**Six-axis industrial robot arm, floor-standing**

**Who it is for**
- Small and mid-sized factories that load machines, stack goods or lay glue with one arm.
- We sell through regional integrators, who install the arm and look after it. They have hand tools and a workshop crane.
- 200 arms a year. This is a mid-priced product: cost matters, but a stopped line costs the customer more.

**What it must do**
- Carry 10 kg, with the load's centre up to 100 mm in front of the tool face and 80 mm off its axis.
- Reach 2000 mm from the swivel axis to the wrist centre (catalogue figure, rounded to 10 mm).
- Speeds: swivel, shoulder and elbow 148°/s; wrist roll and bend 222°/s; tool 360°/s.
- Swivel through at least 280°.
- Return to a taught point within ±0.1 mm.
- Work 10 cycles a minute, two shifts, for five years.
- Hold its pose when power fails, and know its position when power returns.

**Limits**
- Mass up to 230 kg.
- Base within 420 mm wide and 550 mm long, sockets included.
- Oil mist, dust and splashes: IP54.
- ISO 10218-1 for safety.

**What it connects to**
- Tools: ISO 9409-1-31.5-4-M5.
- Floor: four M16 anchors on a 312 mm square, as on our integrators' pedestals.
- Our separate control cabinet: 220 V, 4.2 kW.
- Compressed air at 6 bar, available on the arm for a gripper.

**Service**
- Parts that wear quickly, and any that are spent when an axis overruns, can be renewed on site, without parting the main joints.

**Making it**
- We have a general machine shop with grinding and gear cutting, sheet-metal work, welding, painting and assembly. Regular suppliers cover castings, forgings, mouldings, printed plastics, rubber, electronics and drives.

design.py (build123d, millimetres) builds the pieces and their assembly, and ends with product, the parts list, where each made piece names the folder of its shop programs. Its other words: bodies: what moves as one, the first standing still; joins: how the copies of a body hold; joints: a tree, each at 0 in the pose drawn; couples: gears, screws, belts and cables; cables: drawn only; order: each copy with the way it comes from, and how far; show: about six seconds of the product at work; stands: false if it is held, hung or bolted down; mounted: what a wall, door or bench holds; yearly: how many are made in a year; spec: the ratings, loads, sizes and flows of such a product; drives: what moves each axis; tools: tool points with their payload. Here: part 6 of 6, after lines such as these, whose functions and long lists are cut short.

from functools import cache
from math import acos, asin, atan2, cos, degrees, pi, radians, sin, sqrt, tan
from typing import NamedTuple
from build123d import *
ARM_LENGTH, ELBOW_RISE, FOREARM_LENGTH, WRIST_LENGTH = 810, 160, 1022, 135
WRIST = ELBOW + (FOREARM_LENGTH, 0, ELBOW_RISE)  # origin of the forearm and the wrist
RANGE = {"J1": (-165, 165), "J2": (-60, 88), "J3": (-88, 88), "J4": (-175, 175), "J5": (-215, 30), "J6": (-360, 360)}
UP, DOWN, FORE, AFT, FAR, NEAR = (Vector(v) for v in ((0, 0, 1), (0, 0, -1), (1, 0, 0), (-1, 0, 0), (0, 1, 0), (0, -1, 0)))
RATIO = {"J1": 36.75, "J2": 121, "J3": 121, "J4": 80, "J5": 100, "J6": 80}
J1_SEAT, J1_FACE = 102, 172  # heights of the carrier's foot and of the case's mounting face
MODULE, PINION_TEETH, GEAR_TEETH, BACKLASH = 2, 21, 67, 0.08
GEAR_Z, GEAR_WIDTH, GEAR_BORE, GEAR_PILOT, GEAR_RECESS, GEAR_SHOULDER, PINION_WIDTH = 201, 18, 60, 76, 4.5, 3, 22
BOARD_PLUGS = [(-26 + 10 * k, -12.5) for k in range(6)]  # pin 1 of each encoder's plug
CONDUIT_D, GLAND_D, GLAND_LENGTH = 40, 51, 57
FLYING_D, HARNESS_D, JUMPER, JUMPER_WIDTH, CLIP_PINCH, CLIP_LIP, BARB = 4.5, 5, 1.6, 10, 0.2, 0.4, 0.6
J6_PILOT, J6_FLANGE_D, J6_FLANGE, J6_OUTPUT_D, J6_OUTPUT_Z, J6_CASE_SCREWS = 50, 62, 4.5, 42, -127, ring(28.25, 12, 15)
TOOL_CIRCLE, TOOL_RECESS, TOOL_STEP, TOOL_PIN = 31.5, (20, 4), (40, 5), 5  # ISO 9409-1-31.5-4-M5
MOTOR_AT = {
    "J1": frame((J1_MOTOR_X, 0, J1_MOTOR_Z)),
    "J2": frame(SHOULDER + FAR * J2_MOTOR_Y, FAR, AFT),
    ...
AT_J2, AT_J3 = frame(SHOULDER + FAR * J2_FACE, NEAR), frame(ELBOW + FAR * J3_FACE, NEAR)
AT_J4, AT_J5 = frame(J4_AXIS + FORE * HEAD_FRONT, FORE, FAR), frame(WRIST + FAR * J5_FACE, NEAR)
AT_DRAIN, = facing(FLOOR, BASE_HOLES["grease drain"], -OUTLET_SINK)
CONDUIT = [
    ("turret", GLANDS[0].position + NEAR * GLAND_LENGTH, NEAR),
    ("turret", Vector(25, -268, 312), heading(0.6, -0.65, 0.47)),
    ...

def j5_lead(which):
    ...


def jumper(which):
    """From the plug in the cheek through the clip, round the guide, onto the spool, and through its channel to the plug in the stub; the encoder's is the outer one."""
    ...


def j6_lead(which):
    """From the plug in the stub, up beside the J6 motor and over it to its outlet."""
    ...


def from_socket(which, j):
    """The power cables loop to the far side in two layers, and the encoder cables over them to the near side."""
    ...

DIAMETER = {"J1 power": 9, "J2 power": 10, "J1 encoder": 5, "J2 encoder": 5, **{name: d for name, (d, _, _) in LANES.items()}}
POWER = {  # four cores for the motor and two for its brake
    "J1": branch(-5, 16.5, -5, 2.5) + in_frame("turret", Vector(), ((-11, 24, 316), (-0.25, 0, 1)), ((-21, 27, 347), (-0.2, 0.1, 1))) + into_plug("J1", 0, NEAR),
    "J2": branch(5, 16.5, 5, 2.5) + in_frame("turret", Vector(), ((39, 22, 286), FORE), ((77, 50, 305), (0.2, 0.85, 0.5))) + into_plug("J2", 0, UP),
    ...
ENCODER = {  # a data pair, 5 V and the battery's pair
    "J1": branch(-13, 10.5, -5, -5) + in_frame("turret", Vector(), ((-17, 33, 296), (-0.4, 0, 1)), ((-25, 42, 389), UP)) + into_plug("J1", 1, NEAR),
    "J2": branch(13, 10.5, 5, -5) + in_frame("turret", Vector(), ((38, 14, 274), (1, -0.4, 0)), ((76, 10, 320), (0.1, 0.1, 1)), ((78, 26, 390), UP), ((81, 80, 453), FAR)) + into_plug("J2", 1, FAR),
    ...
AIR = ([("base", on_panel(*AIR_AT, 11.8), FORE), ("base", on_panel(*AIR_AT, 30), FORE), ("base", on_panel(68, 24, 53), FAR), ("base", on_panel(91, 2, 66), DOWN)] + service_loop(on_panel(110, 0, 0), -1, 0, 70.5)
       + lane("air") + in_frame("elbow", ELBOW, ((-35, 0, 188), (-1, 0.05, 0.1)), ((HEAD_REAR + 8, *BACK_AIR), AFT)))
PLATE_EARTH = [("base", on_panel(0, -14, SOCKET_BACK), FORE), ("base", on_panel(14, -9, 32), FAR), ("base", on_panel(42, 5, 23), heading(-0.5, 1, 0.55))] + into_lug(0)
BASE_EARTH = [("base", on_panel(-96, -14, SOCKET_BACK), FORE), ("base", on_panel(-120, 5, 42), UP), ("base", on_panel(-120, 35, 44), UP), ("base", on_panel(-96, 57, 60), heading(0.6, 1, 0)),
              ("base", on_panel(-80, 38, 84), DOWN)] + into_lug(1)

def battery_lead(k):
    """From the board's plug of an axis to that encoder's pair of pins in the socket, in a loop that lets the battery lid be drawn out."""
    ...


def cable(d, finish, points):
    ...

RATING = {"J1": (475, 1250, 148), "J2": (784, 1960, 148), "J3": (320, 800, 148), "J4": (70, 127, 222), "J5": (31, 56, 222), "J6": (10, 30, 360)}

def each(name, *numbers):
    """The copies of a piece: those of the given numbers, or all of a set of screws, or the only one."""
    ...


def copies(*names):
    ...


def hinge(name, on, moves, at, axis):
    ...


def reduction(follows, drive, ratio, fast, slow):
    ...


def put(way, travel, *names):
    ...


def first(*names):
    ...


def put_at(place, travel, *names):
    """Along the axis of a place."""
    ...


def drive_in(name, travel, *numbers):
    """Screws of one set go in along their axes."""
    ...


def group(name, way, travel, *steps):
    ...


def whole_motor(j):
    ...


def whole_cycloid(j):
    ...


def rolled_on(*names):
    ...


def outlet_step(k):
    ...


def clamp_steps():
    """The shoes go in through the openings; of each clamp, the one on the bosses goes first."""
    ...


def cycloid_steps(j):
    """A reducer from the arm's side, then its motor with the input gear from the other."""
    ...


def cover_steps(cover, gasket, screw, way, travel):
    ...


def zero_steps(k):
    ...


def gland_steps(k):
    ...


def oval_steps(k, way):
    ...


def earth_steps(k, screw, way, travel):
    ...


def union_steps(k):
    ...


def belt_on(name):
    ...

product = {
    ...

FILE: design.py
    "joints": [
        hinge("J1", "base", "turret", UP * J1_FACE, UP),
        hinge("J1 gear", "turret", "J1 gear", UP * GEAR_Z, UP),
        hinge("J1 rotor", "turret", "J1 rotor", MOTOR_AT["J1"].position, UP),
        hinge("J2", "turret", "upper arm", AT_J2.position, FAR),
        hinge("J2 rotor", "turret", "J2 rotor", MOTOR_AT["J2"].position, FAR),
        hinge("J3", "upper arm", "elbow", AT_J3.position, FAR),
        hinge("J3 rotor", "elbow", "J3 rotor", MOTOR_AT["J3"].position, FAR),
        hinge("J4", "elbow", "forearm", AT_J4.position, FORE),
        hinge("J4 input", "elbow", "J4 input", AT_J4.position, FORE),
        hinge("J4 rotor", "elbow", "J4 rotor", MOTOR_AT["J4"].position, FORE),
        hinge("J5", "forearm", "wrist", WRIST, FAR),
        hinge("J5 input", "forearm", "J5 input", AT_J5.position, FAR),
        hinge("J5 rotor", "forearm", "J5 rotor", MOTOR_AT["J5"].position, FAR),
        hinge("J6", "wrist", "flange", WRIST + UP * J6_OUTPUT_Z, UP),
        hinge("J6 rotor", "wrist", "J6 rotor", MOTOR_AT["J6"].position, UP)],
    "couples": [
        reduction("J1 gear", "J1", RATIO["J1"], "J1 reducer input", "J1 reducer carrier"),
        {"follows": "J1 rotor", "drive": "J1 gear", "ratio": -GEAR_TEETH / PINION_TEETH, "between": copies("Pinion", "Centre gear")},
        reduction("J2 rotor", "J2", RATIO["J2"], "J2 reducer input", "J2 reducer carrier"),
        reduction("J3 rotor", "J3", -RATIO["J3"], "J3 reducer input", "J3 reducer carrier"),
        reduction("J4 input", "J4", RATIO["J4"] + 1, "J4 wave generator", "J4 circular spline"),
        {"follows": "J4 rotor", "drive": "J4 input", "between": copies("Small pulley", "Large pulley"), "belt": "J4 belt-1"},
        reduction("J5 input", "J5", -RATIO["J5"], "J5 wave generator", "J5 flexspline"),
        {"follows": "J5 rotor", "drive": "J5 input", "between": copies(("Small pulley", 2), "Input pulley"), "belt": "J5 belt-1"},
        reduction("J6 rotor", "J6", -RATIO["J6"], "J6 wave generator", "J6 flexspline")],
    "drives": [{"joint": j, "by": copies(f"{j} stator", f"{j} rotor"), "rated": rated, "peak": peak, "speed": speed, "brake": True} for j, (rated, peak, speed) in RATING.items()],
    "tools": [{"on": "Tool flange-1", "at": list(WRIST + DOWN * WRIST_LENGTH), "payload_kg": 10}],

    # The cabinet (220 V, 4.2 kW) holds the breaker, the six drives with their overload trips, the brake relays and the two-channel stop circuit, which cuts the drives and drops the brakes.
    # Motor rail: 220 V three-phase from drives 1 to 6, by the power socket and each axis's power cable. Rated and peak current:
    #   J1 6 and 18 A (1 mm2) and J2 10 and 30 A (1.5 mm2), on 40 A pins; J3 4.5 and 13 A (0.75 mm2) and J4 2.6 and 8 A (0.5 mm2), on 16 A pins;
    #   J5 1.6 and 5 A and J6 1 and 3 A (0.34 mm2), on 10 A pins, and on through the plugs in the far cheek to J5's flying leads,
    #   and through the two jumpers (600 V, 6 x 0.34 mm2; three screened pairs) and the plugs in the stub to J6's. A jumper is renewed under the far cover.
    #   The two sockets differ in size, so that the cabinet's leads can't be swapped.
    # Brake rail: 24 V, 4 A from the cabinet's supply, one relay for each brake, by 10 A pins and two more cores of each power cable.
    # Encoder rail: 5 V, 0.15 A from each drive, with its data pair, by the encoder socket and each axis's encoder cable.
    # Battery rail: 3.6 V, 0.3 mA from the board's cell behind its 100 mA fuse, by a lead from each of its six plugs to the encoder socket's pins, and on in each encoder cable.
    # Earth: from the power socket to the lugs on the plate and on the base, and in each power cable to its motor and so to the link that carries it.
    #   The upper arm carries no motor, and only sheathed cables in their conduit.
    # J1's turn twists the harness between the tie under the deck and the turret's gland or the branch tie: a loop at each end leaves the J1 and J2 leads 1 m for it.
    # Air: 6 bar from the base's union to the elbow's.
    # For a new J4 belt, the leads of J5 and J6 are unplugged under the far cover and drawn back on a cord; the belt is fitted and tensioned through its window.
    "cables": [
        cable(CONDUIT_D, "#3a3531 plastic", CONDUIT),  # a hollow conduit round the harness
        *[cable(DIAMETER[f"{j} power"], "black rubber", from_socket(0, j) + way) for j, way in POWER.items()],
        *[cable(DIAMETER[f"{j} encoder"], "green rubber", from_socket(1, j) + way) for j, way in ENCODER.items()],
        *[cable(FLYING_D, finish, lead(which)) for lead in (j5_lead, j6_lead) for which, finish in enumerate(("black rubber", "green rubber"))],
        *[cable(JUMPER, finish, jumper(which)) for which, finish in enumerate(("black rubber", "green rubber"))],  # flat cable, rated for 20 million bends at 10 thicknesses
        cable(DIAMETER["air"], "blue plastic", AIR), cable(3, "yellow plastic", PLATE_EARTH), cable(3, "yellow plastic", BASE_EARTH),
        *[cable(2.5, "red plastic", battery_lead(k)) for k in range(len(BOARD_PLUGS))]],
    "order": [
        first("Base"), put(UP, 100, "J1 port O-ring"), put_at(AT_DRAIN, 30, "Drain plug"),
        *group("stop", UP, 120, first("Stop block"), put(DOWN, 90, "Stop boot"), put(NEAR, 20, "J1 buffer"), put(FAR, 20, ("J1 buffer", 2))), drive_in("Stop screw", 90),
        *group("turret", UP, 200,
               first("Turret"), put(DOWN, 100, "Lip seal"),
               *group("J1 drive", DOWN, 150,
                      first(*whole_cycloid("J1"), "J1 reducer input"), rolled_on("J1 case O-ring"), put(DOWN, 20, "J1 carrier O-ring"), put(UP, 40, "Centre gear"), drive_in("Gear screw", 50),
                      put(UP, 30, "Gear bearing inner ring", "Gear bearing outer ring")),
               drive_in("J1 case screw", 130)),
        drive_in("J1 carrier screw", 130),
        *group("sleeve", DOWN, 270, first("J1 sleeve"), put(DOWN, 20, "Sleeve bush"), put(UP, 20, ("Sleeve bush", 2)), rolled_on("J1 sleeve O-ring")), drive_in("J1 sleeve screw", 110),
        put(DOWN, 100, "Harness tie"), drive_in("Tie screw", 100, 1), put(UP, 300, "Branch tie"), drive_in("Tie screw", 300, 2), put(UP, 300, "Breather plug"), *earth_steps(2, "Base earth screw", AFT, 110),
        *group("J1 motor", UP, 360, first(*whole_motor("J1")), put(DOWN, 60, "J1 motor O-ring"), put(DOWN, 60, "Pinion"), put(DOWN, 20, "Shaft washer"), drive_in("Pinion screw", 30)),
        drive_in("J1 motor screw", 340), put(NEAR, 30, "Sealing ring"), put(NEAR, 30, "Grease plug"), outlet_step(1),
        *cycloid_steps("J2"), *zero_steps(1), *gland_steps(1),
        *group("upper arm", NEAR, 130,
               first("Upper arm"), put(FAR, 80, "J2 port O-ring", "J3 port O-ring"), *clamp_steps(),
               put(NEAR, 100, ("Sealing ring", 2, 3)), put(NEAR, 100, ("Grease plug", 2, 3)), put(AFT, 30, ("Access plug", 1, 2)), *zero_steps(2), *zero_steps(3)),
        drive_in("J2 big screw", 110), drive_in("J2 small screw", 110),
        *group("elbow", FAR, 130,
               first("Elbow housing"), put(FORE, 30, "J4 bearing outer ring", "J4 bearing inner ring"), drive_in("J4 bearing screw", 40),
               *group("J4 reducer", AFT, 260,
                      first("J4 flexspline", "J4 circular spline", "J4 wave generator"), put(AFT, 30, "Large pulley"), drive_in("Set screw", 70, 3), put(FORE, 20, "J4 coupling"), drive_in("J4 coupling screw", 50)),
               drive_in("J4 case screw", 230), put(FORE, 20, "J4 shim"),
               put(FORE, 40, "J4 output ring"), drive_in("J4 ring screw", 40), drive_in("J4 hub screw", 40),
               put(FORE, 120, "J4 sleeve"), drive_in("J4 sleeve screw", 30),
               *group("J4 motor", AFT, 220,
                      first(*whole_motor("J4")), put(FORE, 40, "J4 motor plate"), drive_in("J4 motor screw", 150), put(FORE, 40, "Small pulley"), drive_in("Set screw", 60, 1)),
               belt_on("J4 belt"), put(AFT, 200, ("J4 plate washer", 1, 2)), drive_in("J4 plate screw", 200), *cycloid_steps("J3"), *zero_steps(4), *gland_steps(2)),
        drive_in("J3 big screw", 110), drive_in("J3 small screw", 110),
        *group("forearm", FORE, 60,
               first("Forearm"), put(AFT, 20, ("Dowel", 1, 2)), put(FORE, 120, "Wrist body"), put(NEAR, 80, "J5 circular spline", "J5 flexspline", "J5 wave generator"), drive_in("J5 case screw", 70), drive_in("J5 output screw", 130),
               *group("stub", FAR, 60, first("J5 stub"), put(NEAR, 30, "Stub bearing inner ring", "Stub bearing outer ring")), drive_in("Stub screw", 60), put(FAR, 40, "Lead spool"), drive_in("Spool screw", 50),
               put(FAR, 45, "Wrist power plug", "Wrist encoder plug"),
               *group("J6 drive", DOWN, 130,
                      first("J6 housing"), *group("J6 motor", UP, 50, first(*whole_motor("J6")), put(DOWN, 40, "J6 motor O-ring")), drive_in("J6 motor screw", 120),
                      put(DOWN, 40, "J6 wave generator"), drive_in("J6 draw screw", 30),
                      *group("J6 reducer", DOWN, 50, first("J6 circular spline", "J6 flexspline"), rolled_on("J6 case O-ring")), drive_in("J6 case screw", 30),
                      put(AFT, 20, "J6 port ring"), drive_in("J6 port screw", 20, 1), put(FAR, 20, ("J6 port ring", 2)), drive_in("J6 port screw", 20, 2),
                      put(DOWN, 20, ("Dowel", 3)), put(DOWN, 20, "Tool flange"), drive_in("Tool flange screw", 30)),
               drive_in("J6 housing screw", 70), *cover_steps("Wrist lid", "Wrist lid gasket", "Lid screw", UP, 30),
               *group("J5 motor", NEAR, 170,
                      first(*whole_motor("J5")), put(NEAR, 40, "J5 motor plate"), drive_in("J5 motor screw", 130), put(NEAR, 40, ("Small pulley", 2)), drive_in("Set screw", 60, 2)),
               put(NEAR, 40, "Input pulley"), put(NEAR, 20, ("Shaft washer", 2)), drive_in("Input pulley screw", 30), belt_on("J5 belt"),
               put(NEAR, 60, ("J5 plate washer", 1, 2)), drive_in("J5 plate screw", 60),
               put(FAR, 40, "Plug holder"), drive_in("Plug holder screw", 50), put(FAR, 30, ("Power plug", 1, 2), ("Encoder plug", 1, 2))),
        *[{"put": each("Root screw", *numbers), "path": [[25, 0, 0], [0, 0, aside]]} for numbers, aside in ((range(1, 8), 160), (range(8, 13), -160))],
        *group("connector plate", AFT, 60,
               first("Connector plate"), put(AFT, 40, "Power socket", "Encoder socket"), drive_in("Socket screw", 50), *union_steps(1),
               *earth_steps(1, "Plate earth screw", FORE, 30), put(FORE, 30, "Connector gasket")),
        drive_in("Connector plate screw", 50), put(AFT, 50, "Battery lid gasket"),
        *group("battery lid", AFT, 80, first("Battery lid"), put(AFT, 30, ("Standoff", 1, 2, 3, 4)), put(FORE, 30, "Battery board"), drive_in("Board screw", 30)), drive_in("Battery lid screw", 50),
        *cover_steps("Base cover", "Base cover gasket", "Base cover screw", DOWN, 40),
        *oval_steps(1, NEAR), *oval_steps(2, FAR), *cover_steps("Belt cover", "Belt cover gasket", "Belt cover screw", FAR, 80),
        put(AFT, 30, "Elbow gasket"), *group("elbow cover", AFT, 30, first("Elbow cover"), *union_steps(2)), drive_in("Elbow cover screw", 30),
        *cover_steps("Elbow cap", "Elbow cap gasket", "Elbow cap screw", FAR, 30), *cover_steps("Shoulder cap", "Shoulder cap gasket", "Shoulder cap screw", FAR, 80),
        *cover_steps("Motor hood", "Hood gasket", "Hood screw", UP, 200)],
    "show": [
        {"move": {"J1": -50, "J2": 45, "J3": 10, "J5": -55, "J6": 60}, "seconds": 1.2},
        {"move": {"J2": 5, "J3": -15, "J5": 10}, "seconds": 0.8},
        {"move": {"J1": 55, "J4": 90, "J5": -130, "J6": -120}, "seconds": 1.4},
        {"move": {"J2": 55, "J3": -20, "J4": 0, "J5": -35, "J6": 180}, "seconds": 1.4},
        {"move": dict.fromkeys(RANGE, 0), "seconds": 1.2}],
    "stands": False,
    "mounted": ["Base-1"],
    "spec": {"grams": 200000,
             "volts": 220, "watts": 4200, "mates": [["Tool flange-1", f"PCD {TOOL_CIRCLE}"]]},
}
